We supply handling equipment to builders of packing cells. Their customers stack small cartons on pallets by hand and can't find staff for it. The builders want a six-axis collaborative palletizing robot arm that works beside people without a fence, stands on the cell's floor and picks cartons as delivered. They add their own cabinet, which holds the 200 V motor amplifiers and the safety unit and gives 24 V. Most cells have no compressed air. Some builders have their own stands or grippers, so both of those faces are fixed.

The arm works two shifts in dry halls at 5 to 40 °C, in cardboard dust, and is never washed down. No cable may hang loose between base and tool face. Worn parts must be changeable on site.

We need 1,000 a year. The maker is a machine shop with a sand foundry; it has no die-casting press and assembles by hand.

| Need | Target |
|---|---|
| Payload, gripper included | 10 kg at 1,200 mm from the shoulder axis |
| Load at the tool face, emergency stop | 300 N downward |
| Speed of joints 1–2, 3–4, 5–6 | 130, 180, 250°/s |
| Travel of each joint | at least 320° |
| Carton tops | 300 to 1,200 mm above the floor, out to 800 mm from the stand's centre |
| Cartons | up to 3.5 kg, held with 3 times their weight; neighbours undisturbed from 190 mm square |
| Contact with a person (ISO 10218-1) | stops at 100 N; one sensing fault can't hide it |
| Repeatability | ±0.5 mm |
| Arm without stand and gripper | at most 55 kg |
| Floor space | at most 400 × 400 mm |
| Tool face | ISO 9409-1-50-4-M6 |
| Stand face | four M12 on a 196 mm square; two Ø8 pins 196 mm apart, 72 mm forward of centre |
| Factory cost without cabinet | €9,000 |

The designer's answer:

## What the stack asks of the arm

The worst holding case is the arm stretched level with the tool pointing outward, which puts a payload at the tool face 1,330 mm from the shoulder axis. I estimate the upper arm at 8 kg, the elbow at 9, the forearm at 3 and the wrist at 6:

(8×0.35 + 9×0.70 + 3×0.95 + 6×1.20 + 10×1.33) × 9.81 = 318 N·m.

In an emergency stop the payload pulls with 300 N: 300×1.33 + 188 from the links = 587 N·m. Slowing the links' 16.7 kg·m² as hard, at (300/10 − 9.81)/1.33 = 15.2 rad/s², adds 254: 841 N·m in all.

The gripper hangs 333 mm below the wrist axis, so a carton top at 1,200 mm puts that axis at 1,533 mm. This decides the height of the stand.

## Height, folding and the other forks in the road

| Choice | Rejected | Taken |
|---|---|---|
| Stand | Arm on the floor: shoulder at 275 mm, so the wrist must rise 1,258 mm with 1,200 mm of reach | 480 mm pedestal: shoulder at 755 mm |
| Elbow | Both arms in one plane: tubes 100 mm wide that start 100 mm from the hinge touch at 53°, which leaves 254° of travel | Arms side by side, 197 mm between centres |
| Reducer | Planetary: 3 arcmin of backlash × 1,200 mm = 1.05 mm | Strain wave |
| Contact sensing | Motor current: gear losses of a fifth blur 318 N·m by 64, while 100 N at 1,200 mm makes only 120 | Torque sensor at each output |
| Housings | Milled from solid: most of the billet becomes chips, against the cost aim | Sand castings round a core |

The reach is split into 700 mm of upper arm and 500 mm of forearm. At the top of the stack the arm reaches √(1,200² − 778²) = 914 mm forward. With the wrist's 162 mm side offset that is 928 mm from the stand's centre.

## Six drives from one pattern

Shoulder, elbow and wrist housings each hold two drives at right angles under one slanted cap. Three drive sizes share one layout: a frameless motor, brake and encoder on a hollow shaft, then a strain-wave unit with a crossed roller bearing. Catalogue gear units and repeated pieces serve the cost aim.

The axes are S (turning on the base), L (lower arm), U (elbow), R (forearm roll), B (wrist bend) and T (tool). Rated torque is motor torque × ratio × 0.8; for L, 2.6 × 160 × 0.8 = 333 N·m.

| Axis | Holding need, N·m | Rated / peak, N·m | Motor at full speed, rpm |
|---|---|---|---|
| S | none, vertical | 333 / 845 | 3,470 |
| L | 318 | 333 / 845 | 3,470 |
| U | 99 | 163 / 486 | 4,800 |
| R | 30 | 36 / 106 | 3,600 |
| B | 16 | 36 / 106 | 5,000 |
| T | set by the tool | 36 / 106 | 5,000 |

The L brake holds 4 × 160 = 640 N·m, too little for the 841 of a stop. In R's worst roll position 300 N at 208 mm makes 62 N·m and the wrist's weight adds about 7, which the stop triples to 21. A 0.5 N·m brake would slip at 0.5 × 120 = 60, so R, B and T share one of 0.7 N·m, which holds 0.7 × 120 = 84. Measured by the U brake, which gives 2 N·m at 72 mm, a 54 mm case has room for 2 × (54/72)³ = 0.84 N·m, so the drive keeps its length. R carries forearm, wrist and payload on its bearing, so its unit has a 74 mm roller circle where B and T have 62 mm.

A higher ratio would ease L's thin torque margin but would drive the motor still faster. All the motors already run above the speed at which their rated power and torque meet.

## Feeling a 100 N push

Between each gear and the next link sits a steel wheel with eight beams, narrow in the turning direction and deep along the axis. On S and L they are 5 mm wide and about 15.6 mm deep. Peak torque puts 845 / (8 × 0.045 m) = 2,350 N on each. Over half the 9 mm beam that is 10.6 N·m, or about 163 MPa.

Each wheel carries two full strain-gauge bridges on different beams. Each bridge is to have its own converter, processor and line driver, so the safety unit can compare them; the model shows only a bare board. Eight M10 screws hold the hub by friction: 8 × 37 kN × 0.12 × 0.032 m = 1,140 N·m.

## Cables through the joints

The harness runs up each joint's axis in a steel tube that turns only with the link, clear of the fast motor shaft. On S, a 13.3 mm bundle has a 26 mm bore. It is tied at both ends of about 210 mm, so half a turn twists it 180 / 0.21 = 860° a metre. B has 225 mm, of which about 155 run straight; if only these twist, it is 1,160° a metre.

There are no hard stops; monitored limits in the cabinet protect the harness.

## Castings, shells and stand

| Pieces | Material | Process | What it asks of the shape |
|---|---|---|---|
| Base, three housings, two arms | A356 | sand cast, milled, painted | walls of 4.5 to 5 mm in housings and arms; openings that carry the core |
| Joint plates | 6061 | milled | flat backs, with lobes for screws |
| Motor housings, shields, retainers | 6061 | turned | bearing and seal seats that open to the front |
| Torque sensors, input shafts | 42CrMo4 | turned, then milled; shafts ground | round blanks |
| Cable tubes; their bushes | 100Cr6; acetal | turned; tubes hardened and ground | plain sections |
| Caps, base cover, hatch, cup carrier | PC-ABS | injection moulded | 2 to 3 mm walls with draft |
| Pedestal | S235 | plasma-cut plates and sawn tube, welded | flat plates |
| Cable bridges | 304 | stamped | one bend |
| Tool flange | C45 | turned, nickel plated | round, one milled slot |

Cored castings suit the foundry, and their closed sections are stiff. The upper arm's two sensor seats are milled in one clamping, so that L and U are parallel.

## Picking without compressed air

An electric vacuum pump hangs on the tool flange, fed with 24 V by a short lead from a socket beside it. The lead snaps into a clip that is screwed to a flat on the gripper adapter. Five 23 mm cups seal on 20 mm lips: 5 × 314 mm² × 0.075 MPa = 118 N. The carrier stays within 170 mm square, inside the smallest carton's top.

## Building and servicing

Each drive is built and each sensor calibrated on the bench. The shoulder takes its two drives and goes onto the base from above; upper arm, elbow, forearm and wrist follow. Three harnesses then plug together under the shoulder and elbow caps. The closed arm is set on its pedestal only then, so that the base's underside stays open for the wiring; the gripper goes on last.

In a drive, only stator and rotor are bonded. Gears, seals, bearings, brakes and encoders can be replaced. Grooves across each seam show an axis's zero; one motor turn moves them at least 2.6 mm apart, which identifies the turn after a flat encoder cell.

## Check against the brief

| Target | Verdict |
|---|---|
| 10 kg at 1,200 mm | Not shown: with the tool hanging down L needs 318 − 13 = 305 of 333 N·m; with it turned level 318, and the load's centre must lie within about 90 mm of the flange. Both margins are under a tenth on estimated weights, without the pressure-sensitive skin; they must be worked out again with true weights, and L's motor enlarged if they vanish |
| 300 N in a stop | Missed on L: a stop cuts the motors' supply, and the brake holds 640 of 841 N·m; it needs 841/160 = 5.3 N·m, plus what slows its own rotor. Not shown on R in its worst roll position, where 62 + 21 = 83 of 84 N·m rest on an estimate; R's brake needs more of the 0.84 N·m that its case has room for, and is to be tested before release |
| Joint speeds | To be tested, with the motors above their rated speed. At 130°/s L's rated power gives 750 × 0.8 / 2.27 = 264 N·m, under its 318; the peak torque left at full speed must be worked out first |
| Travel | Met at the joints, 360° on each; to be tested for joint 2 on the pedestal, which the elbow meets before the arm hangs straight down; 320° needs it clear 20° from there, 700 × sin 20° = 239 mm from the pedestal's axis, which must be worked out |
| Carton tops | Met: 928 mm out at 1,200 mm high, 1,205 mm at 300 mm |
| Cartons | Met for size; 118 N is 3.4 times 3.5 kg, but leakage through cardboard is to be tested; under 0.66 bar the pump or cups must grow |
| 100 N contact, single fault | Missed close to a joint, where a push makes little torque: 100 N at 100 mm is only 10 N·m, and a hand could be crushed there unnoticed. Wherever the torque sensors can miss a push of 100 N, the arm needs a two-channel pressure-sensitive skin, fitted and tested before release; it adds cost, wires and weight, and each kilogram of it at the wrist takes 9.81 × 1.20 = 12 N·m of L's 15 N·m margin. The rest is to be tested with the cabinet |
| ±0.5 mm | To be tested |
| Arm mass | Met without the skin: 47.5 kg, which leaves 7.5 kg for it |
| Floor space | Met: 360 × 360 mm |
| Tool and stand faces | Met: four M6 on a 50 mm circle, 31.5 mm bore; four M12 on a 196 mm square, Ø8 pins 196 mm apart, 72 mm forward |
| No loose cable | Met inside the arm, up to the tool socket, 15 mm behind the tool face; from there the pump's short lead runs outside, where 133 mm would hang free without the clip on the gripper adapter and at most 72 mm do with it; the buyer must be asked whether that may stay |
| Changeable parts | Met: screws, rings or press fits hold what wears, except bonded stators and rotors, which change with housing or shaft; for the S drive the arm must leave its pedestal |
| Two shifts, 5 to 40 °C, dust | To be tested, once the gears' life at this load is worked out |
| €9,000 | Not costed, as it must be before release; sand castings, shared drive pattern and catalogue gears serve it |
| 1,000 a year | Not shown: the hours for 6,000 castings and 6,000 drives must be worked out |

The model lacks the pressure-sensitive skin and an L brake strong enough for a stop.

These weak spots stay open:

- L has 15 N·m of holding margin, before the skin's weight. R holds 10 kg in every roll position while the load's centre lies within about 90 mm of the flange; longer loads must be checked.
- The cups limit the supplied gripper to light cartons, far below the arm's payload.
- The joint seams are open by 1 mm, so dust can reach the sensors; they need seals.
- The harness depends on monitored limits, and its life in twist is unproven; the wires' maker must state what twist they bear.

design.py (build123d, millimetres) builds the pieces and their assembly, and ends with product, the parts list, where each made piece names the folder of its shop programs. Its other words: bodies: what moves as one, the first standing still; joins: how the copies of a body hold; joints: a tree, each at 0 in the pose drawn; couples: gears, screws, belts and cables; order: each copy with the way it comes from, and how far; show: about six seconds of the product at work; stands: false if it is held, hung or bolted down; mounted: what a wall, door or bench holds; yearly: how many are made in a year; spec: the ratings, loads, sizes and flows of such a product; drives: what moves each axis; tools: tool points with their payload; unit: two parts of one bought reducer or screw; harnesses: wires and cables with their ends, holds and runs, cut to length. Part 1 of 4:

FILE: design.py
"""Six-axis collaborative palletizing arm, 10 kg at 1,200 mm, on its pedestal, with an electric vacuum gripper."""

import math
from collections import defaultdict, namedtuple
from dataclasses import dataclass, replace
from functools import cache

from build123d import *


Bolts = namedtuple("Bolts", "circle count m first")  # screw circle, number, thread, angle of the first
Holes = namedtuple("Holes", "kind spots top d depth fine", defaults=[0])  # drill, tap, ream, flat (counterbore) or sink; fine: a fine pitch
Step = namedtuple("Step", "d start floor cored chamfered", defaults=[True])  # a milled bore, and the diameter that the core leaves open
Mark = namedtuple("Mark", "angle r length cutter", defaults=[2.5])  # a home mark: a groove in a rim, with its floor at r
PinSlot = namedtuple("PinSlot", "r angle top width depth")  # it lies radially, so that its pin only clocks what a spigot centres
Seat = namedtuple("Seat", "at top reach steps holes marks", defaults=[()])  # a machined face: z of "at" points out of it
Pear = namedtuple("Pear", "r centre lobe_r lobe")  # the outline round two circles
Ports = namedtuple("Ports", "spots top flat_r thread d length")  # of a carrier half, each with a brass insert
Cap = namedtuple("Cap", "at r height screws first inset hole lean corner", defaults=[0, 0])  # lean: how far the top lies off the middle; corner: the wells' fillets

DOWN, LEFT, FLIP = Rot(180, 0, 0), Rot(0, -90, 0), Rot(180, 0, 0)
PITCH = {3: 0.5, 4: 0.7, 5: 0.8, 6: 1, 8: 1.25, 10: 1.5, 12: 1.75, 16: 2}
CLEAR = {3: 3.4, 4: 4.5, 5: 5.5, 6: 6.6, 8: 9, 10: 11, 12: 14}
COUNTERBORE = {3: 6, 4: 8, 6: 11, 8: 15, 12: 26}
SCREW_HEAD = {3: (5.5, 2.5), 4: (7, 3), 5: (8.5, 4), 6: (10, 5), 8: (13, 6), 10: (16, 8), 12: (18, 10)}  # ISO 4762: head, key
DOWEL_D, DOWEL_SLIP, DOWEL_IN = 4, 4.02, 5
SLOT_RUN = 1  # between the centres of a pin slot's ends
DIAMOND_SHANK = {4: 3, 8: 6}  # of a diamond pin, by its head
LEAD_IN, PILOT_PLAY, WIDE_PLAY, GLUE_GAP = 0.5, 0.04, 0.16, 0.06  # wide: in the milled bores of castings
BEARING_GRIP, BEARING_SLIP, RUBBER_GRIP = 0.01, 0.01, 0.3  # on the diameter; journals k5, bores H6
GEAR_PLAY, TUBE_GRIP, BUSH_GRIP, BUSH_PLAY = 0.01, 0.04, 0.08, 0.16  # gear: the H6/g5 fits that keep the wave generator within 0.02 of the circular spline's axis

SHOULDER_H, UPPER_ARM_L, FOREARM_L, WRIST_OFFSET, FLANGE_L = 275, 700, 500, 162, 130
S_ANGLE, L_ANGLE, U_ANGLE, T_ANGLE = 3.8, 52, 96.5, -1  # U counts from the folded arm
B_ANGLE = U_ANGLE - L_ANGLE  # the tool hangs plumb
SEAM = 1


# ---- Drives: three sizes of one pattern; z = 0 where the gear meets the motor, +z toward the output
@dataclass(frozen=True)
class Drive:
    size: int
    ratio: int
    watts: int
    torque: tuple  # of the motor, rated and peak, N m
    amps: float
    holding: float  # of the brake, N m
    flange_d: float
    flange_t: float
    nose_d: float
    gear_l: float
    race_w: float
    output_d: float  # the pitch circle of the crossed rollers
    collar: float  # how far the unit keeps the diameter of its flange
    pilot_d: float
    mount: Bolts
    adapter_d: float
    adapter_t: float
    stator_d: float
    stator_l: float
    rotor_d: float
    shaft_d: float
    shaft_bore: float
    flat: float
    tube_d: float
    brake_d: float
    brake_l: float
    yoke_circle: float
    sensor_d: float
    spigot_d: float
    hub_t: float
    ring_t: float
    land_r: float  # of the hub's face on the gear; it ends inside the beams' roots
    window_r: float
    boss: tuple  # the inner side of a window: how far out its centre lies, and its radius
    root_r: float
    beam_w: float
    hub: Bolts
    hub_grip: float
    link: Bolts
    screw_l: float
    link_t: float
    link_bore: float
    skirt_d: float
    bulkhead_t: float
    grams: tuple  # gear unit, motor, brake, encoder, one bearing
    waves: int = 4  # of the washer that preloads the bearings
    wide: bool = False  # the crossed rollers fill the flange's diameter, and the unit is screwed on from behind

    unit = property(lambda d: f"{d.size} wide" if d.wide else d.size)
    pitch_d = property(lambda d: d.size * 2.54)
    can_d = property(lambda d: d.stator_d + 2 * CAN_WALL)
    bearing_d = property(lambda d: d.shaft_d + 12)
    seal_d = property(lambda d: d.shaft_d + 7)
    tube_seal_d = property(lambda d: d.stub_d + 6)
    retainer_d = property(lambda d: d.bearing_d + 18)
    encoder_d = property(lambda d: d.shaft_d + 14)
    abutment_d = property(lambda d: d.bearing_d - 3.6)
    stub_d = property(lambda d: d.shaft_d - 1)
    oring_d = property(lambda d: d.pilot_d + 5)
    stator_end = property(lambda d: STATOR_Z - d.stator_l)
    can_end = property(lambda d: d.stator_end - 3)
    spring_floor = property(lambda d: d.can_end + SPIGOT_H - BEARING_W)
    rear_bearing = property(lambda d: d.spring_floor + SPRING_H)
    shield_end = property(lambda d: d.spring_floor - 1.5)
    brake_end = property(lambda d: d.shield_end - d.brake_l)
    encoder_end = property(lambda d: d.brake_end - ENCODER_L)
    shaft_end = property(lambda d: d.encoder_end - 0.5)
    yoke_face = property(lambda d: d.encoder_end - YOKE_GAP)
    yoke_end = property(lambda d: d.yoke_face - YOKE_T)
    tube_l = property(lambda d: d.gear_l + d.hub_t - TUBE_LIP - d.yoke_end - BUSH_LIP - 0.3)
    recess_d = property(lambda d: 2 * d.window_r + 1)
    flank = property(lambda d: touching(d, d.root_r)[0][0])  # where the straight flank of a beam begins
    dowel = property(lambda d: polar(d.mount.circle / 2, 180 + d.mount.first - 180 / d.mount.count))
    shield = property(lambda d: Bolts(d.stator_d + CAN_WALL, 4, 3, 45))
    brake = property(lambda d: Bolts(d.brake_d - 8, 3, 3, 0))
    retainer = property(lambda d: Bolts(d.bearing_d + 9, 3, 3, 0))
    ears = property(lambda d: Bolts(d.encoder_d + 7, 2, 3, 25))
    yoke = property(lambda d: Bolts(d.yoke_circle, 2, 3, 90))


RECESS_H, SPIGOT_H, SEAL_W, BEARING_W, FRONT_BEARING, WEB_Z, STATOR_Z, ROTOR_Z = 2.5, 2, 4, 7, -13.5, -15, -15.5, -17.5
RETAINER_Z, RETAINER_TOP = FRONT_BEARING + BEARING_W, -1.5
CAN_WALL, SHIELD_RIM, ENCODER_L, STUB_Z, TUBE_WALL, TUBE_LIP, TUBE_EDGE = 6, 4, 6, -1, 1, 2.5, 0.3
NOTCH_W, NOTCH_H, NOTCH_R, BEAMS, SPRING_H, SPRING_T = 12, 10, 3, 8, 1.5, 0.3
CLIP_ROOM, CLIP_GROOVE, CLIP_T, CLIP_W = 3, (0.7, 0.35), 0.64, 1.8  # the retaining rings of the wave generator and the locating bearing; groove: width, depth
UNIT_PILOT, BRAKE_THREAD, EAR_T, SET_SCREW_Z = 1.2, 7.3, 2, 3.9  # brake and encoder
YOKE_GAP, YOKE_T, YOKE_LIP, BUSH_LIP, BUSH_WALL = 1.5, 4.5, 2, 1.5, 1.5
ORING_CORD, GROOVE_W, GROOVE_H, RACE_PLAY = 1.5, 2.1, 1.2, 0.04
LINK_DOWEL, BRAKE_SOCKET, ENCODER_SOCKET = 11.25, 28, -20  # angles round the axis
LARGE = Drive(size=40, ratio=160, watts=750, torque=(2.6, 6.6), amps=4.6, holding=4,
              flange_d=148, flange_t=16, nose_d=125.5, gear_l=64, race_w=20, output_d=114, collar=58, pilot_d=112, mount=Bolts(136, 12, 6, 15),
              adapter_d=160, adapter_t=9.5, stator_d=104, stator_l=27, rotor_d=66, shaft_d=35, shaft_bore=30, flat=1, tube_d=28,
              brake_d=84, brake_l=13, yoke_circle=57,
              sensor_d=134, spigot_d=40, hub_t=16, ring_t=18, land_r=36.5, window_r=53, boss=(32, 10), root_r=3, beam_w=5,
              hub=Bolts(64, 8, 10, 22.5), hub_grip=10, link=Bolts(120, 8, 8, 22.5), screw_l=25, link_t=12, link_bore=96, skirt_d=151,
              bulkhead_t=13, grams=(4400, 1150, 420, 45, 30))
MEDIUM = Drive(size=32, ratio=160, watts=400, torque=(1.27, 3.8), amps=2.6, holding=2,
               flange_d=124, flange_t=14, nose_d=102, gear_l=54, race_w=17, output_d=80, collar=14, pilot_d=90, mount=Bolts(113, 12, 5, 15),
               adapter_d=124, adapter_t=8, stator_d=82, stator_l=25, rotor_d=52, shaft_d=30, shaft_bore=24, flat=1, tube_d=22,
               brake_d=72, brake_l=12, yoke_circle=57,
               sensor_d=108, spigot_d=32, hub_t=12, ring_t=15, land_r=30, window_r=43, boss=(27, 8.3), root_r=2, beam_w=4,
               hub=Bolts(54, 8, 8, 22.5), hub_grip=8, link=Bolts(96, 8, 6, 22.5), screw_l=20, link_t=10, link_bore=76, skirt_d=127,
               bulkhead_t=11, grams=(2000, 650, 290, 45, 25))
SMALL = Drive(size=20, ratio=120, watts=100, torque=(0.38, 1.1), amps=1.0, holding=0.7,
              flange_d=90, flange_t=10, nose_d=71.5, gear_l=40, race_w=14, output_d=62, collar=36, pilot_d=58, mount=Bolts(80, 8, 4, 0),
              adapter_d=90, adapter_t=7, stator_d=54, stator_l=18, rotor_d=32, shaft_d=20, shaft_bore=16, flat=0.6, tube_d=15,
              brake_d=54, brake_l=11, yoke_circle=46,
              sensor_d=90, spigot_d=22, hub_t=8.5, ring_t=11, land_r=21, window_r=33.5, boss=(0, 22.5), root_r=2, beam_w=4,
              hub=Bolts(32, 6, 6, 30), hub_grip=6, link=Bolts(80, 8, 4, 22.5), screw_l=16, link_t=7, link_bore=68, skirt_d=98,
              bulkhead_t=10, grams=(920, 190, 140, 25, 18), waves=3)
WIDE = replace(SMALL, output_d=74, wide=True)  # for the R axis, whose bearing carries forearm, wrist and payload
WIDE_BORE, WIDE_W, WIDE_ROLLER, WIDE_THREAD = 60, 13, 6, 10  # the section of a crossed roller bearing 60 x 90 x 13
GEAR_EFFICIENCY = 0.8  # rated torque holds the level arm with its payload; the peak, 2.5 times that or more, speeds it up
BOARD_D, BOARD_HOLE, BOARD_T, BOARD_CIRCLE, STANDOFF = 62, 24, 1.6, 37, 6
BUS_PLUGS, BRIDGE_PLUG_X = {"in": (-5.6, -25.5), "out": (5.6, -25.5)}, 26
GREASE_WAY = 5  # the board's notches over the grease plugs of all three sizes
# Each channel is one bridge of four gauges, on both flanks of two opposite beams and at half their height, so that tilt, thrust and side forces cancel.
GAUGE, GAUGED_BEAMS, RELIEF = (3, 3, 0.8), {"A": (45, 225), "B": (135, 315)}, 1
BRIDGE_T, BRIDGE_R, TONGUE_W, TONGUE_H, TONGUE_Y, TONGUE_HEAD = 1.5, 1.5, 7, 15, 7, (10, 3)
BRIDGE_PAD = (TONGUE_HEAD[0], TONGUE_H, 1)
BRIDGE_HALF = [(TONGUE_W / 2, 17), (10, 17), (14.5, 7), (14.5, -4), (32.5, -4), (32.5, 4), (22.5, 4), (14, 23)]  # the strap passes between the grease plugs
FORK_T, FORK_L, FORK_R, FORK_SPACER = 2, 65, 0.5, 15
FORK_HALF = [(4, 38), (13.5, 26), (13.5, -5), (28, -5), (28, 5), (22, 31), (TONGUE_W / 2, FORK_L - TONGUE_H),
             (TONGUE_W / 2, FORK_L - TONGUE_HEAD[1]), (TONGUE_HEAD[0] / 2, FORK_L - TONGUE_HEAD[1]), (TONGUE_HEAD[0] / 2, FORK_L)]


@dataclass(frozen=True)
class Axle:
    """One joint. Distances run along its axis, from where the two axes of its housing meet."""
    name: str
    drive: Drive
    housing: str
    link: str
    way: Location  # the axis in the housing
    out: Location  # the same in the link
    face: float  # the housing's machined face
    plate: float  # the lobed plate on that face
    seam: float  # where the link begins
    speed: float
    clock: float = 0  # how the sensor is turned in the link: its y points the way that the harness goes on
    post: float = 0  # how high the link's cable bridge stands over the board

    zero = property(lambda j: j.face + j.plate + j.drive.adapter_t)
    ring = property(lambda j: j.zero + j.drive.gear_l + j.drive.ring_t)  # the sensor's face, on which the link sits
    back = property(lambda j: j.ring + j.drive.link_t + SPOT_DEPTH + (2.5 if j is J4 else 0))


PLATE_T, PLATE_BOSS, HEAD_SUNK, SPOT_DEPTH, PILOT_DEPTH = 10, 8, 4.5, 1.5, 3
J1 = Axle("S", LARGE, "shoulder", "base", DOWN, Pos(0, 0, SHOULDER_H) * DOWN, 100, 0, 110.5, 130, -135, 30)
J2 = Axle("L", LARGE, "shoulder", "upper arm", LEFT, LEFT, 100, 0, 110.5, 130, -90, 30)
J3 = Axle("U", MEDIUM, "elbow", "upper arm", LEFT, Pos(0, 0, UPPER_ARM_L) * LEFT, 93, PLATE_T, 104, 180, 90, 30)
J4 = Axle("R", WIDE, "elbow", "forearm", DOWN, DOWN * Rot(0, 0, 22.5), 98, PLATE_T, 109, 180)
J5 = Axle("B", SMALL, "wrist", "forearm", LEFT, Pos(WRIST_OFFSET, 0, -FOREARM_L) * LEFT, 86, PLATE_T + PLATE_BOSS, 97, 250, -90, 25)
J6 = Axle("T", SMALL, "wrist", "flange", DOWN, DOWN, 46, 0, 105.5, 250, 180)
AXLES = (J1, J2, J3, J4, J5, J6)
LINK_EARTH = {J1: 0, J2: 180, J5: 180}  # where base and arms are earthed, between two of their screws

# ---- Castings
WALL, ARM_WALL, CAST_R, STOCK, OVERRUN, PRINT_L = 5, 4.5, 3, 2, 8, 35
SHOULDER_BARREL = Pear(80, (0, 0), 0, (1, 0))
U_LOBE = Pear(68, (0, 0), 35, (-31, 54))
R_LOBES = Pear(57, (0, -12), 57, (0, 12))
B_LOBE = Pear(57, (0, 0), 40, (29, 0))
LOBE_CIRCLE, R_LOBE_ANGLES, U_LOBE_SCREWS = 122, (62, 90, 118, 242, 270, 298), ((76, 100), (85, 120), (76, 140))
SHOULDER_BALL, ELBOW_BALL, BLEND, RUN_OUT = 16, 6, 22, 25  # how far each ball's centre lies under its cap; width of the blends, and of their run-out
ARM_X, ARM_FOOT, ARM_HEAD, ARM_BLEND = -197, (58.5, 30), (46.5, 675), 12  # radius and height of the tube's ends
FOREARM_ROOT_R, FOREARM_TIP, FOREARM_CURVE, FOREARM_HUB_R, FOREARM_BLEND = 55, (34.5, 475), 9000, 55.5, 8
WRIST_R, WRIST_BORE, WRIST_BLEND = 50, 92, 9
WRIST_ROWS = [(0, -113, 0, 50), (0, -98, 0, 50), (0, -82, 0, 50.5), (0, -63, 0, 56), (1, -41, 2, 66), (1, -16, 7, 72.5),
              (1.5, 11, 18, 78)]  # centre x, centre z, tilt, radius

# ---- Home marks: at an axis's zero, two grooves meet across its seam. One motor turn moves them 2.6 mm apart or more,
# so that they give the turn; the encoder's reading at zero, which the works record, gives the rest.
MARK_DEPTH, MARK_L, U_HUB_R = 0.7, 6, 67
BASE_MARK, COVER_MARK = Mark(-78, 98.5, 11, 5), Mark(90, SHOULDER_BARREL.r - MARK_DEPTH, MARK_L)
BAND_MARKS = tuple(Mark(angle, LARGE.adapter_d / 2 - MARK_DEPTH, LARGE.adapter_t) for angle in (90, -90))  # on the flanges of the S and L drives
PLATE_MARKS = {J3: (Mark(-90, U_LOBE.r - MARK_DEPTH, PLATE_T),), J4: (Mark(0, R_LOBES.r - MARK_DEPTH, PLATE_T),),
               J5: (Mark(-90, B_LOBE.r - 0.5, PLATE_T), Mark(-45, B_LOBE.r + 0.2, PLATE_T))}
LINK_MARKS = {J2: (COVER_MARK, COVER_MARK._replace(angle=-90)), J3: (Mark(90, U_HUB_R - MARK_DEPTH, MARK_L),), J5: (Mark(90, FOREARM_HUB_R - 0.5, MARK_L),),
              J4: (Mark(SMALL.link.first, FOREARM_ROOT_R - 1.2, MARK_L),)}
WRIST_MARK = Mark(90, WRIST_R - MARK_DEPTH, 4.5)

# ---- Caps and covers
SHELL, CAP_FLOOR, WELL_R, WELL_WALL, DRAFT = 2.5, 3, 4.5, 2, 1.5
WELL_FILLET = WELL_WALL / 2  # in the two steep caps, where the long wall of a well meets its floor and, inside, the dome
GASKET_T, GASKET_GAP, GASKET_W, CAP_FOOT_D, LUG_R, LUG_H = 1.5, 1, 4.5, 7.5, 6, 17
SHOULDER_CAP = Cap(Rot(0, 45, 0) * Pos(0, 0, 39), 105, 56, 6, 30, 9, 0)
ELBOW_CAP = Cap(Rot(0, 45, 0) * Pos(10, 0, 17), 95, 52, 6, 30, 9, 16.2)
WRIST_CAP = Cap(Pos(3, 0, 40) * Rot(0, 30, 0), 85, 102, 4, 0, 15, 16.2, -11, WELL_FILLET)
L_CAP = Cap(Pos(-251, 0, -2) * Rot(0, -105, 0), 79, 58, 4, 45, 9, 0, corner=WELL_FILLET)
U_CAP = Cap(Pos(-243, 0, UPPER_ARM_L + 3) * Rot(0, -75, 0), 65, 38, 4, 45, 9, 0)
B_CAP = Cap(Pos(-37, 0, -FOREARM_L - 2) * Rot(0, -105, 0), 54, 31, 4, 45, 9, 0)
WRIST_CAP_ROWS, BUTTON_SEAT = ((79, 24, 18), (69, 49, 28), (55, 71, 39), (40, 86, 50), (25, 96.5, 61)), 12  # radius, height, slope
HATCH_AT, HATCH_L, HATCH_PROUD, HATCH_GAP, HATCH_WELL, HATCH_R = Pos(-27, 0, -242) * LEFT, 96, 0.5, 0.4, 3.5, 8
HATCH_SCREWS = ((24, 35), (24, -35), (-28, 32), (-28, -32))
HATCH_FORK = tuple((HATCH_SCREWS[0][0], side * SMALL.yoke_circle / 2) for side in (1, -1))  # the upper lugs also carry the R axis's cable fork

# ---- Base and pedestal
FOOT_W, FOOT_R, FOOT_T, FOOT_PITCH, BASE_CORNER, BASE_D, BASE_H, SCOOP_R = 228, 16, 13, 196, 50, 200, 90, 20
FOOT_SEAT = 10  # under the washers
BASE_ROOM = ((212, 92), (190, 90))  # width and corner radius at the floor and under the flange
BASE_PINS, BASE_PIN_D = ((98, -72), (-98, -72)), 8
SIDE_COVERS = tuple(Rot(0, 0, angle) * Pos(108, 0, 44) * Rot(0, 82, 0) for angle in (0, 180))
SIDE_COVER, SIDE_SCREWS = (44, 60, 1.5), tuple((x, y) for x in (-17, 17) for y in (-25, 25))
SIDE_PORT = 32  # under each cover, for a look at the S axis's harness
COVER = Cap(Pos(0, 0, BASE_H), BASE_D / 2, SHOULDER_H - J1.seam - BASE_H, 4, 0, 7, 0)
COVER_KNEE, COVER_CURVE, COVER_WALL = (84, 46), 100, 3
COVER_SPLIT, COVER_GAP, SPLIT_DRAFT = -15, 0.2, 0.6  # two like halves, which come off sideways
BOX_W, BOX_H, BOX_Y, WINDOW = 164, 78, 122, (140, 48)  # the connector box at the back
PANEL_AT = Pos(0, BOX_Y, 39) * Rot(90, 180, 0)
PANEL, PANEL_SCREWS = (162, 70, 4), tuple((x, y) for x in (-73, 0, 73) for y in (-29.5, 29.5))
MAIN_X, MAIN_CUT, MAIN_PITCH, MAIN_FLANGE, MAIN_FLANGE_T = -33, (62, 35), (83, 32), (93, 43), 4  # heavy-duty housing size 10 B
Module = namedtuple("Module", "x width columns rows pitch amps")  # an insert of the main socket
MODULES, MODULE_L = {"heavy": Module(-14.7, 14.6, 2, 4, (6.5, 7.5), 16), "main": Module(7.35, 29.3, 6, 6, (4.6, 5), 10)}, 34
ROUND_SOCKETS, CELL_HOLDER = ((23.5, 15), (43.5, 15), (23.5, -15), (43.5, -15)), (59, 0)
CODINGS = {"Encoder": (17, "A"), "Safety": (5, "B"), "Signal": (8, "A"), "User": (4, "T")}  # contacts and key of each M12 socket
KEY_ANGLE = {"A": 0, "B": 45, "T": 90}  # the keys' shapes are drawn alike
EARTH_BOLT, EARTH_SPOT_D, EARTH_INSET, TERMINAL_T, LOCK_WASHER_D, LOCK_WASHER_T = (-55, 108), 13, 12, 0.8, 8, 0.8
BACKUP_BOARD, BACKUP_Y, BACKUP_PITCH = (64, 32), -71, 56  # just inside the panel
PEDESTAL_D, TOP_W, TOP_T, PLATE_R, WASHER_T, SPRING_WASHER_T = 210, 236, 14.5, 12, 2.5, 3
PLATE_EDGE = 0.5  # the chamfer on the edges and open holes of the pedestal's plates
PEDESTAL_H, PEDESTAL_WALL, FLOOR_W, FLOOR_T, ANCHOR_PITCH, ANCHOR_D = 480, 5, 360, 15, 300, 18
COLUMN_L = PEDESTAL_H - FLOOR_T - TOP_T

# ---- Tool flange (ISO 9409-1-50-4-M6) and gripper; distances from the wrist axis
RING_BORE, FLANGE_D, FLANGE_BACK, FLANGE_T, PORT_Z = 66, 93, 121, 5, 115
BOSS_D, CENTRING_D, CENTRING_H, TOOL_PIN_D, TOOL_BOLTS = 63, 31.5, 6, 6, Bolts(50, 4, 6, 45)
SOCKET_ANGLE, TOOL_PLUG_TAIL, PUMP_PLUG_L = -90, (14, 11.5), 12  # the tool socket is at the back
ADAPTER_D, ADAPTER_T, ADAPTER_SPIGOT = 88, 15, (65, 14)
PUMP_TOP, PUMP_H, PUMP_NECK, PUMP_FACE, PUMP_LOBE, BUMPER_AT = FLANGE_L + ADAPTER_T, 88, (77, 17), 58, 41, 61
PUMP_SCREWS, PUMP_SCREW_Z, PUMP_SOCKET = (165, -90), 8, (67, 30)
DISPLAY, DISPLAY_Z, PUMP_LIGHT, PUMP_LIGHTS = (30, 31), 50, (6, 2.5), ((-22.5, 8), (-22.5, 13))
NECK_FLANGE, NECK_COLLAR, NECK_STUB, NECK_BORE, NECK_BOLTS = (54, 11), (38, 11), (16, 18, 1), 8, Bolts(45, 4, 3, 45)
CARRIER_HUB, CARRIER_ARM, CUP_REACH, KNOB, CARRIER_WALL = (31, 42), (18, 25), 88, (45, 34), 3
CARRIER_LIP = 1.5  # locates the halves
FITTING_H, CUP_THREAD, BARB_Z, CUP_D, CUP_H = 8, 10, 8, 23, 28  # five cups hold 118 N at 0.75 bar: cartons up to 4 kg


# ---- Sketches and features that many pieces share
def polar(r, angle):
    return r * math.cos(math.radians(angle)), r * math.sin(math.radians(angle))


def ring(bolts, turn=0):
    return tuple(polar(bolts.circle / 2, bolts.first + turn + 360 * k / bolts.count) for k in range(bolts.count))


def square(pitch):
    return tuple((x * pitch / 2, y * pitch / 2) for x, y in ((1, 1), (-1, 1), (-1, -1), (1, -1)))


def pair(pitch):
    return (pitch / 2, 0), (-pitch / 2, 0)


def eased(*points):
    """A closed outline. A third number breaks that corner: a chamfer, or a round if negative.
    In what is returned, a third number is the radius of the arc that arrives there (positive: clockwise)."""
    out = []
    for before, here, after in zip(points[-1:] + points[:-1], points, points[1:] + points[:1]):
        if len(here) == 2:
            out.append(here)
            continue
        corner = Vector(here[:2])
        back, on = (Vector(before[:2]) - corner).normalized(), (Vector(after[:2]) - corner).normalized()
        leg = here[2] if here[2] > 0 else -here[2] / math.tan(math.radians(back.get_angle(on)) / 2)
        arc = () if here[2] > 0 else (math.copysign(here[2], back.cross(on).Z),)
        out += [tuple(corner + back * leg)[:2], tuple(corner + on * leg)[:2] + arc]
    return out


def sketch(outline, plane=Plane.XZ):
    with BuildSketch(plane, mode=Mode.PRIVATE) as drawn:
        with BuildLine():
            for a, b in zip(outline, [*outline[1:], outline[0]]):
                RadiusArc(a[:2], b[:2], b[2]) if len(b) == 3 else Line(a[:2], b)
        make_face()
    return drawn.sketch


def turned(outline):
    with BuildPart(mode=Mode.PRIVATE) as part:
        revolve(sketch(outline), Axis.Z)
    return part.part


def band(bore, d, z0, z1):
    """The half section of a plain ring."""
    return [(bore / 2, z0), (d / 2, z0), (d / 2, z1), (bore / 2, z1)]


def rounded(w, h, r):
    return eased(*[(x * w / 2, y * h / 2, -r) for x, y in square(2)])


def pear(p):
    way = math.degrees(math.atan2(p.lobe[1] - p.centre[1], p.lobe[0] - p.centre[0]))
    side = math.degrees(math.acos((p.r - p.lobe_r) / math.dist(p.centre, p.lobe)))
    big, small = (lambda a, c=c, r=r: tuple(u + v for u, v in zip(c, polar(r, way + a))) for c, r in ((p.centre, p.r), (p.lobe, p.lobe_r)))
    return [big(side), (*big(180), -p.r), (*big(-side), -p.r), small(-side), (*small(0), -p.lobe_r), (*small(side), -p.lobe_r)]


def pilot_drill(holes):
    """The drill that goes ahead of a tap or reamer, and the depth of its full diameter."""
    if holes.kind == "tap":
        pitch = holes.fine or PITCH[holes.d]
        return round(holes.d - pitch + 0.01, 1), holes.depth + 2 * pitch
    return (round(holes.d - 0.2, 1), holes.depth + 1) if holes.kind == "ream" else (holes.d, holes.depth)


def tapped_through(spots, top, m, thickness, fine=0):
    return Holes("tap", spots, top, m, thickness + 2 * (fine or PITCH[m]) + 0.5, fine)


def hole_shapes(sets, at):
    for h in sets:
        d, depth = pilot_drill(h)
        if h.kind == "sink":
            side = [(h.d / 2, 0), (0, -h.d / 2)]
        else:
            side = [(h.d / 2, 0), (h.d / 2, -h.depth), (d / 2, -h.depth), (d / 2, -depth)]
            side.append((0, -depth - (h.kind != "flat") * d / 2 * math.tan(math.radians(20))))
        tool = turned([(0, 0), *dict.fromkeys(side)])
        yield from (at * Pos(x, y, h.top) * tool for x, y in h.spots)


def drill(sets, at=Location()):
    """Cuts sets of holes into the piece that is being built."""
    add(list(hole_shapes(sets, at)), mode=Mode.SUBTRACT)


def groove(mark, at, top, draft=0):
    return slot(at * Rot(0, 0, mark.angle) * Pos(mark.r + mark.cutter / 2, 0), mark.cutter / 2, top - mark.length, top + 1, 6, draft)


def machine(seats):
    """Faces, bores and drills the seats of the casting that is being built."""
    bores = []
    for seat in seats:
        if seat.reach:
            add(beyond(seat.at, seat.top, 2 * seat.reach + 8, OVERRUN + 2), mode=Mode.SUBTRACT)
        for s in seat.steps:
            mouth = [(s.d / 2, s.start - LEAD_IN), (s.d / 2 + LEAD_IN + 0.1, s.start + 0.1)] if s.chamfered else [(s.d / 2, s.start + 0.1)]
            bores.append(seat.at * turned([(0, s.floor), (s.d / 2, s.floor), *mouth, (0, s.start + 0.1)]))
        bores += [groove(mark, seat.at, seat.top) for mark in seat.marks]
    add(bores, mode=Mode.SUBTRACT)
    add([hole for seat in seats for hole in hole_shapes(seat.holes, seat.at)], mode=Mode.SUBTRACT)


def blended(a, b, radius):
    with BuildPart(mode=Mode.PRIVATE) as part:
        add(a)
        add(b)
        fillet(new_edges(a, b, combined=part.part), radius)
    return part.part


def through_circles(circles):
    return Solid.make_loft([Wire.make_circle(r, Plane(at)) for at, r in circles])


def beyond(at, z, d=500, length=200):
    return at * turned(band(0, d, z, z + length))


def slot(at, r, z0, z1, length, draft=0):
    """A round-nosed block that runs outward from a screw along the x of "at", and widens upward by its draft."""
    with BuildPart(mode=Mode.PRIVATE) as part:
        ends = [(z, r + (z - z0) * math.tan(math.radians(draft))) for z in (z0, z1)]
        loft([sketch([(0, w), (-w, 0, -w), (0, -w, -w), (length, -w), (length, w)], Plane.XY.offset(z)) for z, w in ends], ruled=True)
    return at * part.part


# ---- Caps, gaskets and covers
def cap_screws(cap):
    return [Rot(0, 0, cap.first + 360 * k / cap.screws) * Pos(cap.r - cap.inset, 0) for k in range(cap.screws)]


def cap_holes(cap):
    return Holes("tap", tuple(tuple(at.position)[:2] for at in cap_screws(cap)), 0, 4, 10)


def earth_lug(cap):
    """Where a housing is earthed, between two screws of its cap."""
    return Rot(0, 0, cap.first - 180 / cap.screws) * Pos(cap.r - max(cap.inset, EARTH_INSET), 0)


def cap_seat(cap, *more):
    holes = cap_holes(cap)
    return Seat(cap.at, 0, cap.r + 4, (), (holes._replace(spots=holes.spots + tuple(tuple(at.position)[:2] for at in more)),))


def lugs(cap, *more):
    return [slot(cap.at * at, LUG_R, -LUG_H, 2 * OVERRUN, cap.r - at.position.length + 8) for at in (*cap_screws(cap), *more)]


def dome(cap, wall=0):
    """The outside of a cap or, with a wall, the room in it. A cap with a button is flat on top."""
    top, seat = cap.height - wall, BUTTON_SEAT * bool(cap.hole)
    crown = [(0, top)] if seat else []
    if cap is WRIST_CAP:
        rows = [(cap.r - wall, 0), *((r - polar(wall, slope)[0], z - polar(wall, slope)[1]) for r, z, slope in WRIST_CAP_ROWS), (seat, top)]
        return through_circles([(Pos(cap.lean * z / top, 0, z) * Rot(0, 0, 45), r) for r, z in rows])
    sunk = (cap.r ** 2 - seat ** 2 - cap.height ** 2) / (2 * cap.height)
    ball = math.hypot(cap.r, sunk) - wall
    return turned([(0, 0), (math.sqrt(ball ** 2 - sunk ** 2), 0), (seat, top, -ball), *crown])


def screw_well(r, height, corner):
    with BuildPart(mode=Mode.PRIVATE) as part:
        add(slot(Location(), r, CAP_FLOOR, height, 30, DRAFT))
        if corner:
            fillet(part.edges().group_by(Axis.Z)[0].sort_by(Axis.X)[:-1], corner)
    return part.part


def shell_sides(outer, inner, screws, height, m=4, well=WELL_R, hole=0, hole_x=0, corner=0):
    """The two sides of a moulded shell whose screws lie in open wells: the solid outside, and the room in it."""
    with BuildPart(mode=Mode.PRIVATE) as outside:
        add(outer)
        add([at * screw_well(well, height, corner) for at in screws], mode=Mode.SUBTRACT)
        with Locations(*screws):
            Cylinder(CLEAR[m] / 2, 4 * CAP_FLOOR, mode=Mode.SUBTRACT)
        if hole:
            with Locations((hole_x, 0)):
                Cylinder(hole / 2, 3 * height, mode=Mode.SUBTRACT)
    with BuildPart(mode=Mode.PRIVATE) as room:
        add(inner)
        bosses = [slot(at, well + WELL_WALL, -1, height, 30, DRAFT) for at in screws]
        add(bosses, mode=Mode.SUBTRACT)
        if corner:
            fillet([edge for edge in new_edges(inner, *bosses, combined=room.part) if edge.center().Z > 0.1], corner)
    return outside.part, room.part


def cap_gate(cap):
    return cap_screws(cap)[0] * Pos(-LUG_R - 3, 0, -GASKET_GAP)


def gate_rib(gate, height):
    return slot(gate, SHELL / 2 + 0.2, 0, height, 4, DRAFT / 2)


def cap_sides(cap):
    """A foot under each screw stands on the casting and sets the gasket's squeeze. A short rib inside carries the gate."""
    outside, room = shell_sides(dome(cap), dome(cap, SHELL), cap_screws(cap), cap.height, hole=cap.hole, hole_x=cap.lean, corner=cap.corner)
    feet = [at * turned(band(CLEAR[4], CAP_FOOT_D, -GASKET_GAP, 0)) for at in cap_screws(cap)]
    pip = cap_gate(cap) * turned(band(0, SHELL, 0, GASKET_GAP))
    return outside + [*feet, pip], room - gate_rib(cap_gate(cap), cap.height + 2)


def cover_sides():
    outer, inner = (Rot(0, 0, -90) * turned([(0, 0), (COVER.r - w, 0), (COVER_KNEE[0] - w, COVER_KNEE[1]),
                                           (SHOULDER_BARREL.r - w, COVER.height, 1.4 * COVER_CURVE), (0, COVER.height)]) for w in (0, COVER_WALL))
    half = outer - beyond(Rot(0, 0, COVER_SPLIT) * Rot(90 - SPLIT_DRAFT, 0, 0), -COVER_GAP / 2) - groove(COVER_MARK, Location(), COVER.height, DRAFT)
    return shell_sides(half, inner, cap_screws(COVER)[:2], COVER.height - 1)


def hatch_screws(spots=HATCH_SCREWS):
    return [Pos(x, y) * Rot(0, 0, math.copysign(90, y)) for x, y in spots]


def hatch_gate():
    """On a short rib that overhangs the forearm's opening, so that the vestige touches nothing."""
    return hatch_screws()[2] * Pos(-LUG_R - 2, 0)


def hatch_sides():
    bodies = []
    for wall in (0, SHELL):
        end = HATCH_L / 2 - HATCH_GAP - wall
        with BuildPart(mode=Mode.PRIVATE) as part:
            extrude(sketch([(-end, 0), (end, 0), (end - 0.8, 30), (0.8 - end, 30)]), 60, both=True)
            add(HATCH_AT.inverse() * forearm_tube(wall - HATCH_PROUD), mode=Mode.INTERSECT)
            if wall:
                fillet([edge for edge in part.edges() if edge.center().Z > 1 and abs(edge.center().X) > end - 1], SHELL / 2)
        bodies.append(part.part)
    outside, room = shell_sides(*bodies, hatch_screws(), 30, 3, HATCH_WELL)
    end, r = HATCH_L / 2 - HATCH_GAP, HATCH_R
    corner = extrude(sketch([(end + 2, 0), (end + 1.5, r - 2), (end - r + math.sqrt(r * r - 4), r - 2), (end - r, 0, r)]), 50, both=True)
    return outside, room - gate_rib(hatch_gate(), 30) + [corner, Rot(0, 0, 180) * corner]


def make_shell(outside, room):
    with BuildPart() as part:
        add(outside)
        add(room, mode=Mode.SUBTRACT)
    return part.part


def make_cap(cap):
    return make_shell(*cap_sides(cap))


def make_base_cover():
    return make_shell(*cover_sides())


def make_hatch():
    return make_shell(*hatch_sides())


def gasket_window(cap):
    """The opening of a gasket, with an ear round each screw."""
    r, screw, ear = cap.r - 0.5 - GASKET_W, cap.r - cap.inset, LUG_R
    root, out = math.sqrt(r * r - ear * ear), []
    for k in range(cap.screws):
        for x, y, *arc in ((root, -ear, -r), (screw, -ear), (screw - ear, 0, ear), (screw, ear, ear), (root, ear)):
            out.append((*tuple(Vector(x, y).rotate(Axis.Z, cap.first + 360 * k / cap.screws))[:2], *arc))
    return out


def make_gasket(cap):
    with BuildPart() as part:
        with BuildSketch():
            Circle(cap.r - 0.5)
            with Locations(*cap_screws(cap)):
                Circle(CAP_FOOT_D / 2, mode=Mode.SUBTRACT)
        extrude(amount=GASKET_T)
        extrude(sketch(gasket_window(cap), Plane.XY), GASKET_T, both=True, mode=Mode.SUBTRACT)
    return part.part


# ---- Castings: each is its skin, less the room that its cores leave, with machined seats
def pear_depth(p, x, y):
    length = math.dist(p.centre, p.lobe)
    c, s = ((b - a) / length for a, b in zip(p.centre, p.lobe))
    along, across = (x - p.centre[0]) * c + (y - p.centre[1]) * s, abs((y - p.centre[1]) * c - (x - p.centre[0]) * s)
    share = min(max((along - across * math.tan(math.asin(min((p.r - p.lobe_r) / length, 0.99)))) / length, 0), bool(p.lobe_r))
    return math.hypot(along - share * length, across) - p.r - share * (p.lobe_r - p.r)


def knuckle(cap, sunk, left, left_barrel, down, down_barrel, wall=0, sections=29, points=48):
    """Two barrels at right angles that flow into the ball under a cap, lofted through sections that fan out from the inner corner."""
    centre, ball = tuple((cap.at * Pos(0, 0, -sunk)).position), math.hypot(cap.r, sunk)
    x0, z0, seat = left.face + OVERRUN, down.face + OVERRUN, Plane(cap.at)
    origin, *axes = (tuple(v) for v in (seat.origin, seat.x_dir, seat.y_dir, seat.z_dir))

    def outside(x, y, z):
        d = math.dist((x, y, z), centre) - ball
        for p, across, past in ((left_barrel, (z, y), x), (down_barrel, (x, -y), z)):
            e = math.hypot(max(past + 15, 0), max(pear_depth(p, *across) + p.r, 0)) - p.r
            d = min(d, e) - max(BLEND - abs(d - e), 0) ** 2 / (4 * BLEND)
        return d

    def inside(*spot):
        """The blends run out toward the rim, which is the cap's circle."""
        x, y, z = (sum((p - o) * w for p, o, w in zip(spot, origin, way)) for way in axes)
        rim = (o + (x * a + y * b) * cap.r / math.hypot(x, y) for o, a, b, _ in zip(origin, *axes))
        return outside(*spot) - outside(*rim) * max(1 - (z / RUN_OUT) ** 2, 0) ** 2 < -wall

    wires, third = [], points // 3
    for i in range(sections):
        c, s = polar(1, 90 * i / (sections - 1))
        middle, rim = x0 * c + z0 * s, []
        for k in range(points):
            u, v = polar(1, 180 - 360 * k / points)
            low, high = 0, 200
            while high - low > 1e-4:
                r = (low + high) / 2
                spot = ((middle + r * u) * c - x0, r * v, (middle + r * u) * s - z0)
                low, high = (r, high) if inside(*spot) else (low, r)
            rim.append(Vector(spot))
        ways = [(rim[(k + 1) % points] - rim[k - 1]) / 2 for k in range(points + 1)]
        wires.append(Wire([Edge.make_spline((rim * 2)[k:k + third + 1], [ways[k], ways[k + third]], parameters=list(range(third + 1)), scale=False)
                           for k in range(0, points, third)]))
    return Solid.make_loft(wires)


def edges_at(part, at, z):
    return [edge for edge in part.edges() if all(abs(Plane(at).to_local_coords(edge @ k).Z - z) < 1e-3 for k in (0, 0.3, 0.7))]


def cored_from(solid, at, z):
    """What lies beyond z, with its edge rounded."""
    with BuildPart(mode=Mode.PRIVATE) as part:
        add(solid)
        add(beyond(at, z - 200), mode=Mode.SUBTRACT)
        fillet(edges_at(part, at, z), CAST_R)
    return part.part


def housing_body(skin, hollow, cap, axles):
    with BuildPart(mode=Mode.PRIVATE) as outside:
        add(skin)
        add(beyond(cap.at, OVERRUN - 1), mode=Mode.SUBTRACT)
    with BuildPart(mode=Mode.PRIVATE) as room:
        add(hollow)
        for j in axles:
            back, drum = j.face - j.drive.bulkhead_t, WRIST_BORE / 2 + 3
            well = eased((0, back), (drum, back, -3), (drum, back + 12), (200, back + 12), (200, 200), (0, 200))  # the T drive lies deep in the wrist
            add(j.way * turned(well) if j is J6 else beyond(j.way, back), mode=Mode.SUBTRACT)
        fillet([edge for j in axles for edge in edges_at(room, j.way, j.face - j.drive.bulkhead_t) if j is not J6], CAST_R)
        add(lugs(cap, earth_lug(cap)), mode=Mode.SUBTRACT)
        if J4 in axles:
            add([slot(J4.way * Rot(0, 0, a) * Pos(LOBE_CIRCLE / 2, 0), LUG_R, J4.face - LUG_H, J4.face, 14) for a in R_LOBE_ANGLES], mode=Mode.SUBTRACT)
        for j in axles:
            end = max(j.face, j.seam) + PRINT_L
            add(j.way * turned(band(0, j.drive.can_d - 2 * STOCK, j.face - j.drive.bulkhead_t - 1, end)))
            if j is J6:
                r = WRIST_BORE / 2 - STOCK
                add(j.way * turned(eased((0, j.face + STOCK), (r, j.face + STOCK, -3), (r, end), (0, end))))
    return outside.part, room.part


def drive_holes(j, top, thickness):
    d = j.drive
    return (tapped_through(ring(d.mount), top, d.mount.m, thickness),
            Holes("ream", (d.dowel,), top, DOWEL_D, DOWEL_IN + 1))


def lobe_screws(j):
    return tuple(polar(*spot) for spot in U_LOBE_SCREWS) if j is J3 else tuple(polar(LOBE_CIRCLE / 2, a) for a in {"R": R_LOBE_ANGLES, "B": (0,)}.get(j.name, ()))


def drive_seat(j, reach):
    d = j.drive
    bore = Step(d.can_d, j.face, j.face - d.bulkhead_t - 1, d.can_d - 2 * STOCK)
    holes = (() if j is J4 else drive_holes(j, j.face, d.bulkhead_t)) + ((Holes("tap", lobe_screws(j), j.face, 4, 13),) if lobe_screws(j) else ())
    if j is J6:
        return Seat(j.way, j.seam - SEAM, reach, (Step(WRIST_BORE, j.seam - SEAM, j.face, WRIST_BORE - 2 * STOCK), bore), holes, (WRIST_MARK,))
    return Seat(j.way, j.face, reach, (bore,), holes)


@cache
def shoulder_body():
    skin, hollow = (knuckle(SHOULDER_CAP, SHOULDER_BALL, J2, SHOULDER_BARREL, J1, SHOULDER_BARREL, w) for w in (0, WALL))
    return housing_body(skin, hollow, SHOULDER_CAP, (J1, J2))


@cache
def elbow_body():
    skin, hollow = (knuckle(ELBOW_CAP, ELBOW_BALL, J3, U_LOBE, J4, R_LOBES, w) for w in (0, WALL))
    return housing_body(skin, hollow, ELBOW_CAP, (J3, J4))


@cache
def wrist_body():
    bodies = []
    for wall in (0, ARM_WALL):
        rows = [(Pos(x, 0, z) * Rot(0, tilt, 0), r - wall * (1.15 if -70 < z < -30 else 1)) for x, z, tilt, r in WRIST_ROWS]
        rows += [(at, r - 1.15 * wall) for at, r in ((WRIST_CAP.at, WRIST_CAP.r), (WRIST_CAP.at * Pos(-11, 0, 23) * Rot(0, 6, 0), WRIST_CAP.r + 4))]
        with BuildPart(mode=Mode.PRIVATE) as barrel:
            extrude(sketch(pear(B_LOBE._replace(r=B_LOBE.r - wall, lobe_r=B_LOBE.lobe_r - wall)), Plane(LEFT).offset(10)), J5.face + OVERRUN - 10, dir=(-1, 0, 0))
        bodies.append((through_circles(rows), barrel.part))
    return housing_body(blended(*bodies[0], WRIST_BLEND), bodies[1][1] + bodies[1][0], WRIST_CAP, (J5, J6))


def hub(j, r, cap, wall=0):
    """A link's hub: a barrel from its seam, whose last sections lean over to the cap."""
    end = (j.out.inverse() * cap.at)
    lean, length = end.orientation.Y, end.position.Z - j.seam
    away = Rot(0, 0, 180 * (lean < 0))
    rows = [(Pos(0, 0, j.seam - OVERRUN), r)] + [(Pos(0, 0, j.seam + length * k) * Rot(0, lean * tilt, 0), r) for k, tilt in ((0.2, 0), (0.4, 0), (0.6, 0.2), (0.8, 0.6))]
    rows += [(end, cap.r), (end * Pos(end.position.X / 3, 0, OVERRUN + bool(wall)), cap.r - 1)]
    return through_circles([(j.out * at * away, r - wall) for at, r in rows])


def drive_pocket(j):
    """The room in a link that takes a gear unit and its sensor, with the cable way through the link's flange."""
    r, way, floor = j.drive.skirt_d / 2 - STOCK, j.drive.link_bore / 2, j.ring - PILOT_DEPTH
    return j.out * turned(eased((0, j.seam - PRINT_L), (r, j.seam - PRINT_L), (r, floor, -1.5), (way, floor), (way, j.back + 1), (0, j.back + 1)))


def hollow_hub(j, r, cap):
    """Adds a hub's two rooms to the room that is being built."""
    add(j.out * turned(band(0, 2 * r - 2, j.seam, j.back + 1)), mode=Mode.SUBTRACT)
    add(cored_from(hub(j, r, cap, WALL), j.out, j.back) - lugs(cap))
    add(drive_pocket(j))


def link_seats(j, reach):
    """Toward the drive: skirt, pilot and holes. From the cap: the seats of the screw heads."""
    d, through = j.drive, j.back - j.ring
    skirt = Step(d.skirt_d, -j.seam, -(j.zero + (d.flange_t + 14 if j is J4 else d.collar + d.mount.m + 6)), d.skirt_d - 2 * STOCK)
    pilot = Step(d.sensor_d, PILOT_DEPTH - j.ring, -j.ring, d.link_bore, j is J1)
    screws = tapped_through(ring(d.mount), -j.ring, d.link.m, through) if j is J4 else Holes("drill", ring(d.link), -j.ring, CLEAR[d.link.m], through + 1)
    dowel = Holes("ream", (polar(d.link.circle / 2, -LINK_DOWEL - j.clock),), -j.ring, DOWEL_SLIP, through + 1)
    heads = Holes("flat", ring(d.link), j.back + 2, COUNTERBORE[d.link.m], SPOT_DEPTH + 2)
    inner, outer = [screws, dowel], [heads]
    if j in LINK_EARTH:
        inner.append(tapped_through((polar(d.link.circle / 2, -LINK_EARTH[j]),), -j.ring, 4, through))
        outer.append(heads._replace(spots=(polar(d.link.circle / 2, LINK_EARTH[j]),), d=max(heads.d, EARTH_SPOT_D)))
    return Seat(j.out * FLIP, -j.seam, reach, (skirt, pilot), inner, LINK_MARKS.get(j, ())), Seat(j.out, j.back, 0, (), outer)

@cache
def upper_arm_body():
    tube, bore = (Pos(ARM_X, 0) * turned([(0, ARM_FOOT[1]), (ARM_FOOT[0] - w, ARM_FOOT[1]), (ARM_HEAD[0] - w, ARM_HEAD[1]), (0, ARM_HEAD[1])]) for w in (0, ARM_WALL))
    hubs = ((J2, SHOULDER_BARREL.r, L_CAP), (J3, U_LOBE.r, U_CAP))
    with BuildPart(mode=Mode.PRIVATE) as room:
        add(bore)
        for sizes in hubs:
            hollow_hub(*sizes)
    return blended(blended(tube, hub(*hubs[0]), ARM_BLEND), hub(*hubs[1]), ARM_BLEND), room.part


def forearm_tube(wall=0):
    root, (tip_r, tip) = OVERRUN - J4.seam, FOREARM_TIP
    return turned([(0, root), (FOREARM_ROOT_R - wall, root), (tip_r - wall, -tip, FOREARM_CURVE), (0, -tip)])


@cache
def forearm_body():
    with BuildPart(mode=Mode.PRIVATE) as room:
        add(cored_from(forearm_tube(ARM_WALL), J4.out, J4.back))
        add([slot(HATCH_AT * at, LUG_R - 1, -13, 25, 30) for at in hatch_screws(HATCH_FORK + HATCH_SCREWS[2:])], mode=Mode.SUBTRACT)
        add(drive_pocket(J4))
        hollow_hub(J5, FOREARM_HUB_R, B_CAP)
    return blended(forearm_tube(), hub(J5, FOREARM_HUB_R, B_CAP), FOREARM_BLEND), room.part


@cache
def base_body():
    lean, top, ceiling = math.tan(math.radians(DRAFT)), BASE_H + STOCK, SHOULDER_H - J1.back
    level = Plane.XY.offset
    with BuildPart(mode=Mode.PRIVATE) as skin:
        loft([sketch(rounded(w, w, r), level(z)) for w, r, z in ((FOOT_W - 1, BASE_CORNER, -STOCK), (BASE_D, BASE_D / 2 - 1, top))], ruled=True)
        for x, y in square(FOOT_PITCH):
            extrude(Face(Wire.make_circle(SCOOP_R, Plane((x, y, FOOT_T - 1)))), BASE_H, dir=(-x / 600, -y / 600, 1), mode=Mode.SUBTRACT)
        loft([sketch(rounded(*[FOOT_W - 2 * lean * z] * 2, FOOT_R - lean * z), level(z)) for z in (-STOCK, FOOT_T)], ruled=True)
        loft([Pos(0, BOX_Y - 22) * sketch(rounded(BOX_W + 4 - 2 * lean * z, 52 - 2 * lean * z, 6 - lean * z), level(z)) for z in (-STOCK, BOX_H)], ruled=True)
        x, y = SIDE_COVER[0] / 2 + 1, SIDE_COVER[1] / 2 + 1
        for at in SIDE_COVERS:
            extrude(sketch(eased((-x, -y, -4), (x + 10, -y - 1.5), (x + 10, y + 1.5), (-x, y, -4)), Plane(at)), 6, dir=-Plane(at).z_dir)
    with BuildPart(mode=Mode.PRIVATE) as room:
        loft([sketch(rounded(w, w, r), level(z)) for (w, r), z in zip(BASE_ROOM, (-STOCK, ceiling))], ruled=True)
        fillet(room.edges().group_by(Axis.Z)[-1], 4)
        revolve(sketch(band(0, LARGE.link_bore, ceiling, top)), Axis.Z)
        extrude(sketch(rounded(*WINDOW, 6), Plane(PANEL_AT).offset(PRINT_L)), PRINT_L + 60, dir=(0, -1, 0))
    return skin.part, room.part


def base_seats():
    sensor, heads = link_seats(J1, BASE_D / 2 + 4)
    top, floor = BASE_H - SHOULDER_H, -SHOULDER_H
    above = (Holes("flat", square(FOOT_PITCH), floor + FOOT_T + 1, COUNTERBORE[12], FOOT_T + 1 - FOOT_SEAT),
             Holes("flat", (EARTH_BOLT,), floor + BOX_H + 1, COUNTERBORE[8], 1 + STOCK), Holes("tap", (EARTH_BOLT,), floor + BOX_H - STOCK, 8, 18))
    posts = tuple((x, BACKUP_Y) for x, _ in pair(BACKUP_PITCH))
    below = (Holes("drill", square(FOOT_PITCH), SHOULDER_H, CLEAR[12], FOOT_T + 3), Holes("ream", tuple((x, -y) for x, y in BASE_PINS), SHOULDER_H, BASE_PIN_D + 0.02, 10),
             *heads.holes, heads.holes[0]._replace(spots=posts), Holes("tap", posts, J1.back - SPOT_DEPTH, 3, 7))
    return (Seat(J1.out, SHOULDER_H, 165, (), below),
            sensor._replace(top=top, steps=(sensor.steps[1]._replace(start=top),), holes=(*sensor.holes, cap_holes(COVER)._replace(top=top)), marks=(BASE_MARK,)),
            Seat(sensor.at, top, 0, (), above),
            Seat(PANEL_AT, 0, 100, (), (Holes("tap", PANEL_SCREWS, 0, 4, 8), Holes("drill", MAIN_SCREWS[1:3], 0, 5, 2))),
            *(Seat(at, 0, 0, (Step(SIDE_PORT, 0, -12, 0),), (Holes("tap", SIDE_SCREWS, 0, 3, 6),)) for at in SIDE_COVERS))


SHOULDER_SEATS = (drive_seat(J1, 84), drive_seat(J2, 84), cap_seat(SHOULDER_CAP, earth_lug(SHOULDER_CAP)))
ELBOW_SEATS = (drive_seat(J3, 101), drive_seat(J4, 73), cap_seat(ELBOW_CAP, earth_lug(ELBOW_CAP)))
WRIST_SEATS = (drive_seat(J5, 72), drive_seat(J6, 54), cap_seat(WRIST_CAP, earth_lug(WRIST_CAP)))
UPPER_ARM_SEATS = (*link_seats(J2, 84), *link_seats(J3, 72), cap_seat(L_CAP), cap_seat(U_CAP))
HATCH_SEAT = Seat(HATCH_AT, 0, 0, (), (Holes("tap", HATCH_SCREWS + HATCH_FORK, 0, 3, 8),))
FOREARM_SEATS = (link_seats(J4, 59)[0], *link_seats(J5, 59), cap_seat(B_CAP), HATCH_SEAT)


def make_casting(body, seats):
    skin, room = body
    with BuildPart() as part:
        add(skin)
        add(room, mode=Mode.SUBTRACT)
        machine(seats)
    return part.part


def make_base():
    return make_casting(base_body(), base_seats())


def make_shoulder_housing():
    return make_casting(shoulder_body(), SHOULDER_SEATS)


def make_upper_arm():
    return make_casting(upper_arm_body(), UPPER_ARM_SEATS)


def make_elbow_housing():
    return make_casting(elbow_body(), ELBOW_SEATS)


def make_forearm():
    casting = make_casting(forearm_body(), FOREARM_SEATS)
    with BuildPart() as part:
        add(casting)
        with BuildSketch(Plane(HATCH_AT * Pos(0, 0, 20) * Rot(90, 0, 0))):
            RectangleRounded(HATCH_L, 40, HATCH_R)
        extrude(amount=FOREARM_ROOT_R, both=True, mode=Mode.SUBTRACT)
    return part.part


def make_wrist_housing():
    return make_casting(wrist_body(), WRIST_SEATS)


# ---- Lobed plates between housing and drive
def plate_seat(j):
    d, top = j.drive, j.plate
    holes = (Holes("drill", ring(d.mount), top, CLEAR[d.mount.m], top + 0.5),
             Holes("ream", (d.dowel,), top, DOWEL_D, DOWEL_IN + 1) if d.wide else Holes("ream", (d.dowel,), top, DOWEL_SLIP, top + 0.5))
    if lobe_screws(j):
        holes += (Holes("drill", lobe_screws(j), PLATE_T, CLEAR[4], PLATE_T + 0.5), Holes("flat", lobe_screws(j), PLATE_T, COUNTERBORE[4], HEAD_SUNK))
    return Seat(Location(), top, 0, (Step(d.can_d, top, -0.5, 0),), holes)


def plate_rim(j):
    return Seat(Location(), PLATE_T, 0, (), (), PLATE_MARKS[j])


def plate_back(j):
    """The heads of a wide unit's screws lie sunk in the face toward the housing."""
    d = j.drive
    return Seat(FLIP, 0, 0, (), (Holes("flat", ring(d.mount), 0, COUNTERBORE[d.mount.m], HEAD_SUNK),) if d.wide else ())


def make_joint_plate(j, outline):
    with BuildPart() as part:
        extrude(sketch(pear(outline), Plane.XY), PLATE_T, dir=(0, 0, 1))
        if j.plate > PLATE_T:
            revolve(sketch(band(0, j.drive.adapter_d, PLATE_T, j.plate)), Axis.Z)
        machine([plate_seat(j), plate_rim(j), plate_back(j)])
    return part.part


# ---- Made pieces of a drive
def motor_housing_section(d):
    """The gear's pilot, the retainer's recess and the bearing's seat all open to the front, and are bored in one chucking."""
    can, flange, stator, bearing, retainer, land = (v / 2 for v in (d.can_d - WIDE_PLAY, d.adapter_d, d.stator_d, d.bearing_d + BEARING_SLIP, d.retainer_d, d.abutment_d))
    return eased((d.pilot_d / 2, 0, LEAD_IN), (flange, 0, LEAD_IN), (flange, -d.adapter_t, 0.3), (can, -d.adapter_t), (can, d.can_end, LEAD_IN),
                 (stator, d.can_end, LEAD_IN), (stator, STATOR_Z), (stator - 2, STATOR_Z), (stator - 2, WEB_Z), (land, WEB_Z), (land, FRONT_BEARING),
                 (bearing, FRONT_BEARING), (bearing, RETAINER_Z, LEAD_IN), (retainer, RETAINER_Z), (retainer, -RECESS_H, LEAD_IN), (d.pilot_d / 2, -RECESS_H))


def motor_housing_holes(d):
    """From the gear's side, and from the back."""
    return ((Holes("drill", ring(d.mount), 0, CLEAR[d.mount.m], d.adapter_t + 0.5),
             Holes("ream", (d.dowel,), 0, DOWEL_SLIP, d.adapter_t + 0.5), Holes("tap", ring(d.retainer), RETAINER_Z, 3, 6)),
            (Holes("tap", ring(d.shield), -d.can_end, 3, 7.5),))


def motor_housing_rim(d):
    return Seat(Location(), 0, 0, (), motor_housing_holes(d)[0], BAND_MARKS * (d is LARGE))


def make_motor_housing(d):
    with BuildPart() as part:
        revolve(sketch(motor_housing_section(d)), Axis.Z)
        with Locations((d.can_d / 2, 0, d.can_end)):
            Box(4 * CAN_WALL - 2, NOTCH_W, 2 * NOTCH_H, mode=Mode.SUBTRACT)  # for the stator's leads
        machine([motor_housing_rim(d)])
        drill(motor_housing_holes(d)[1], FLIP)
    return part.part
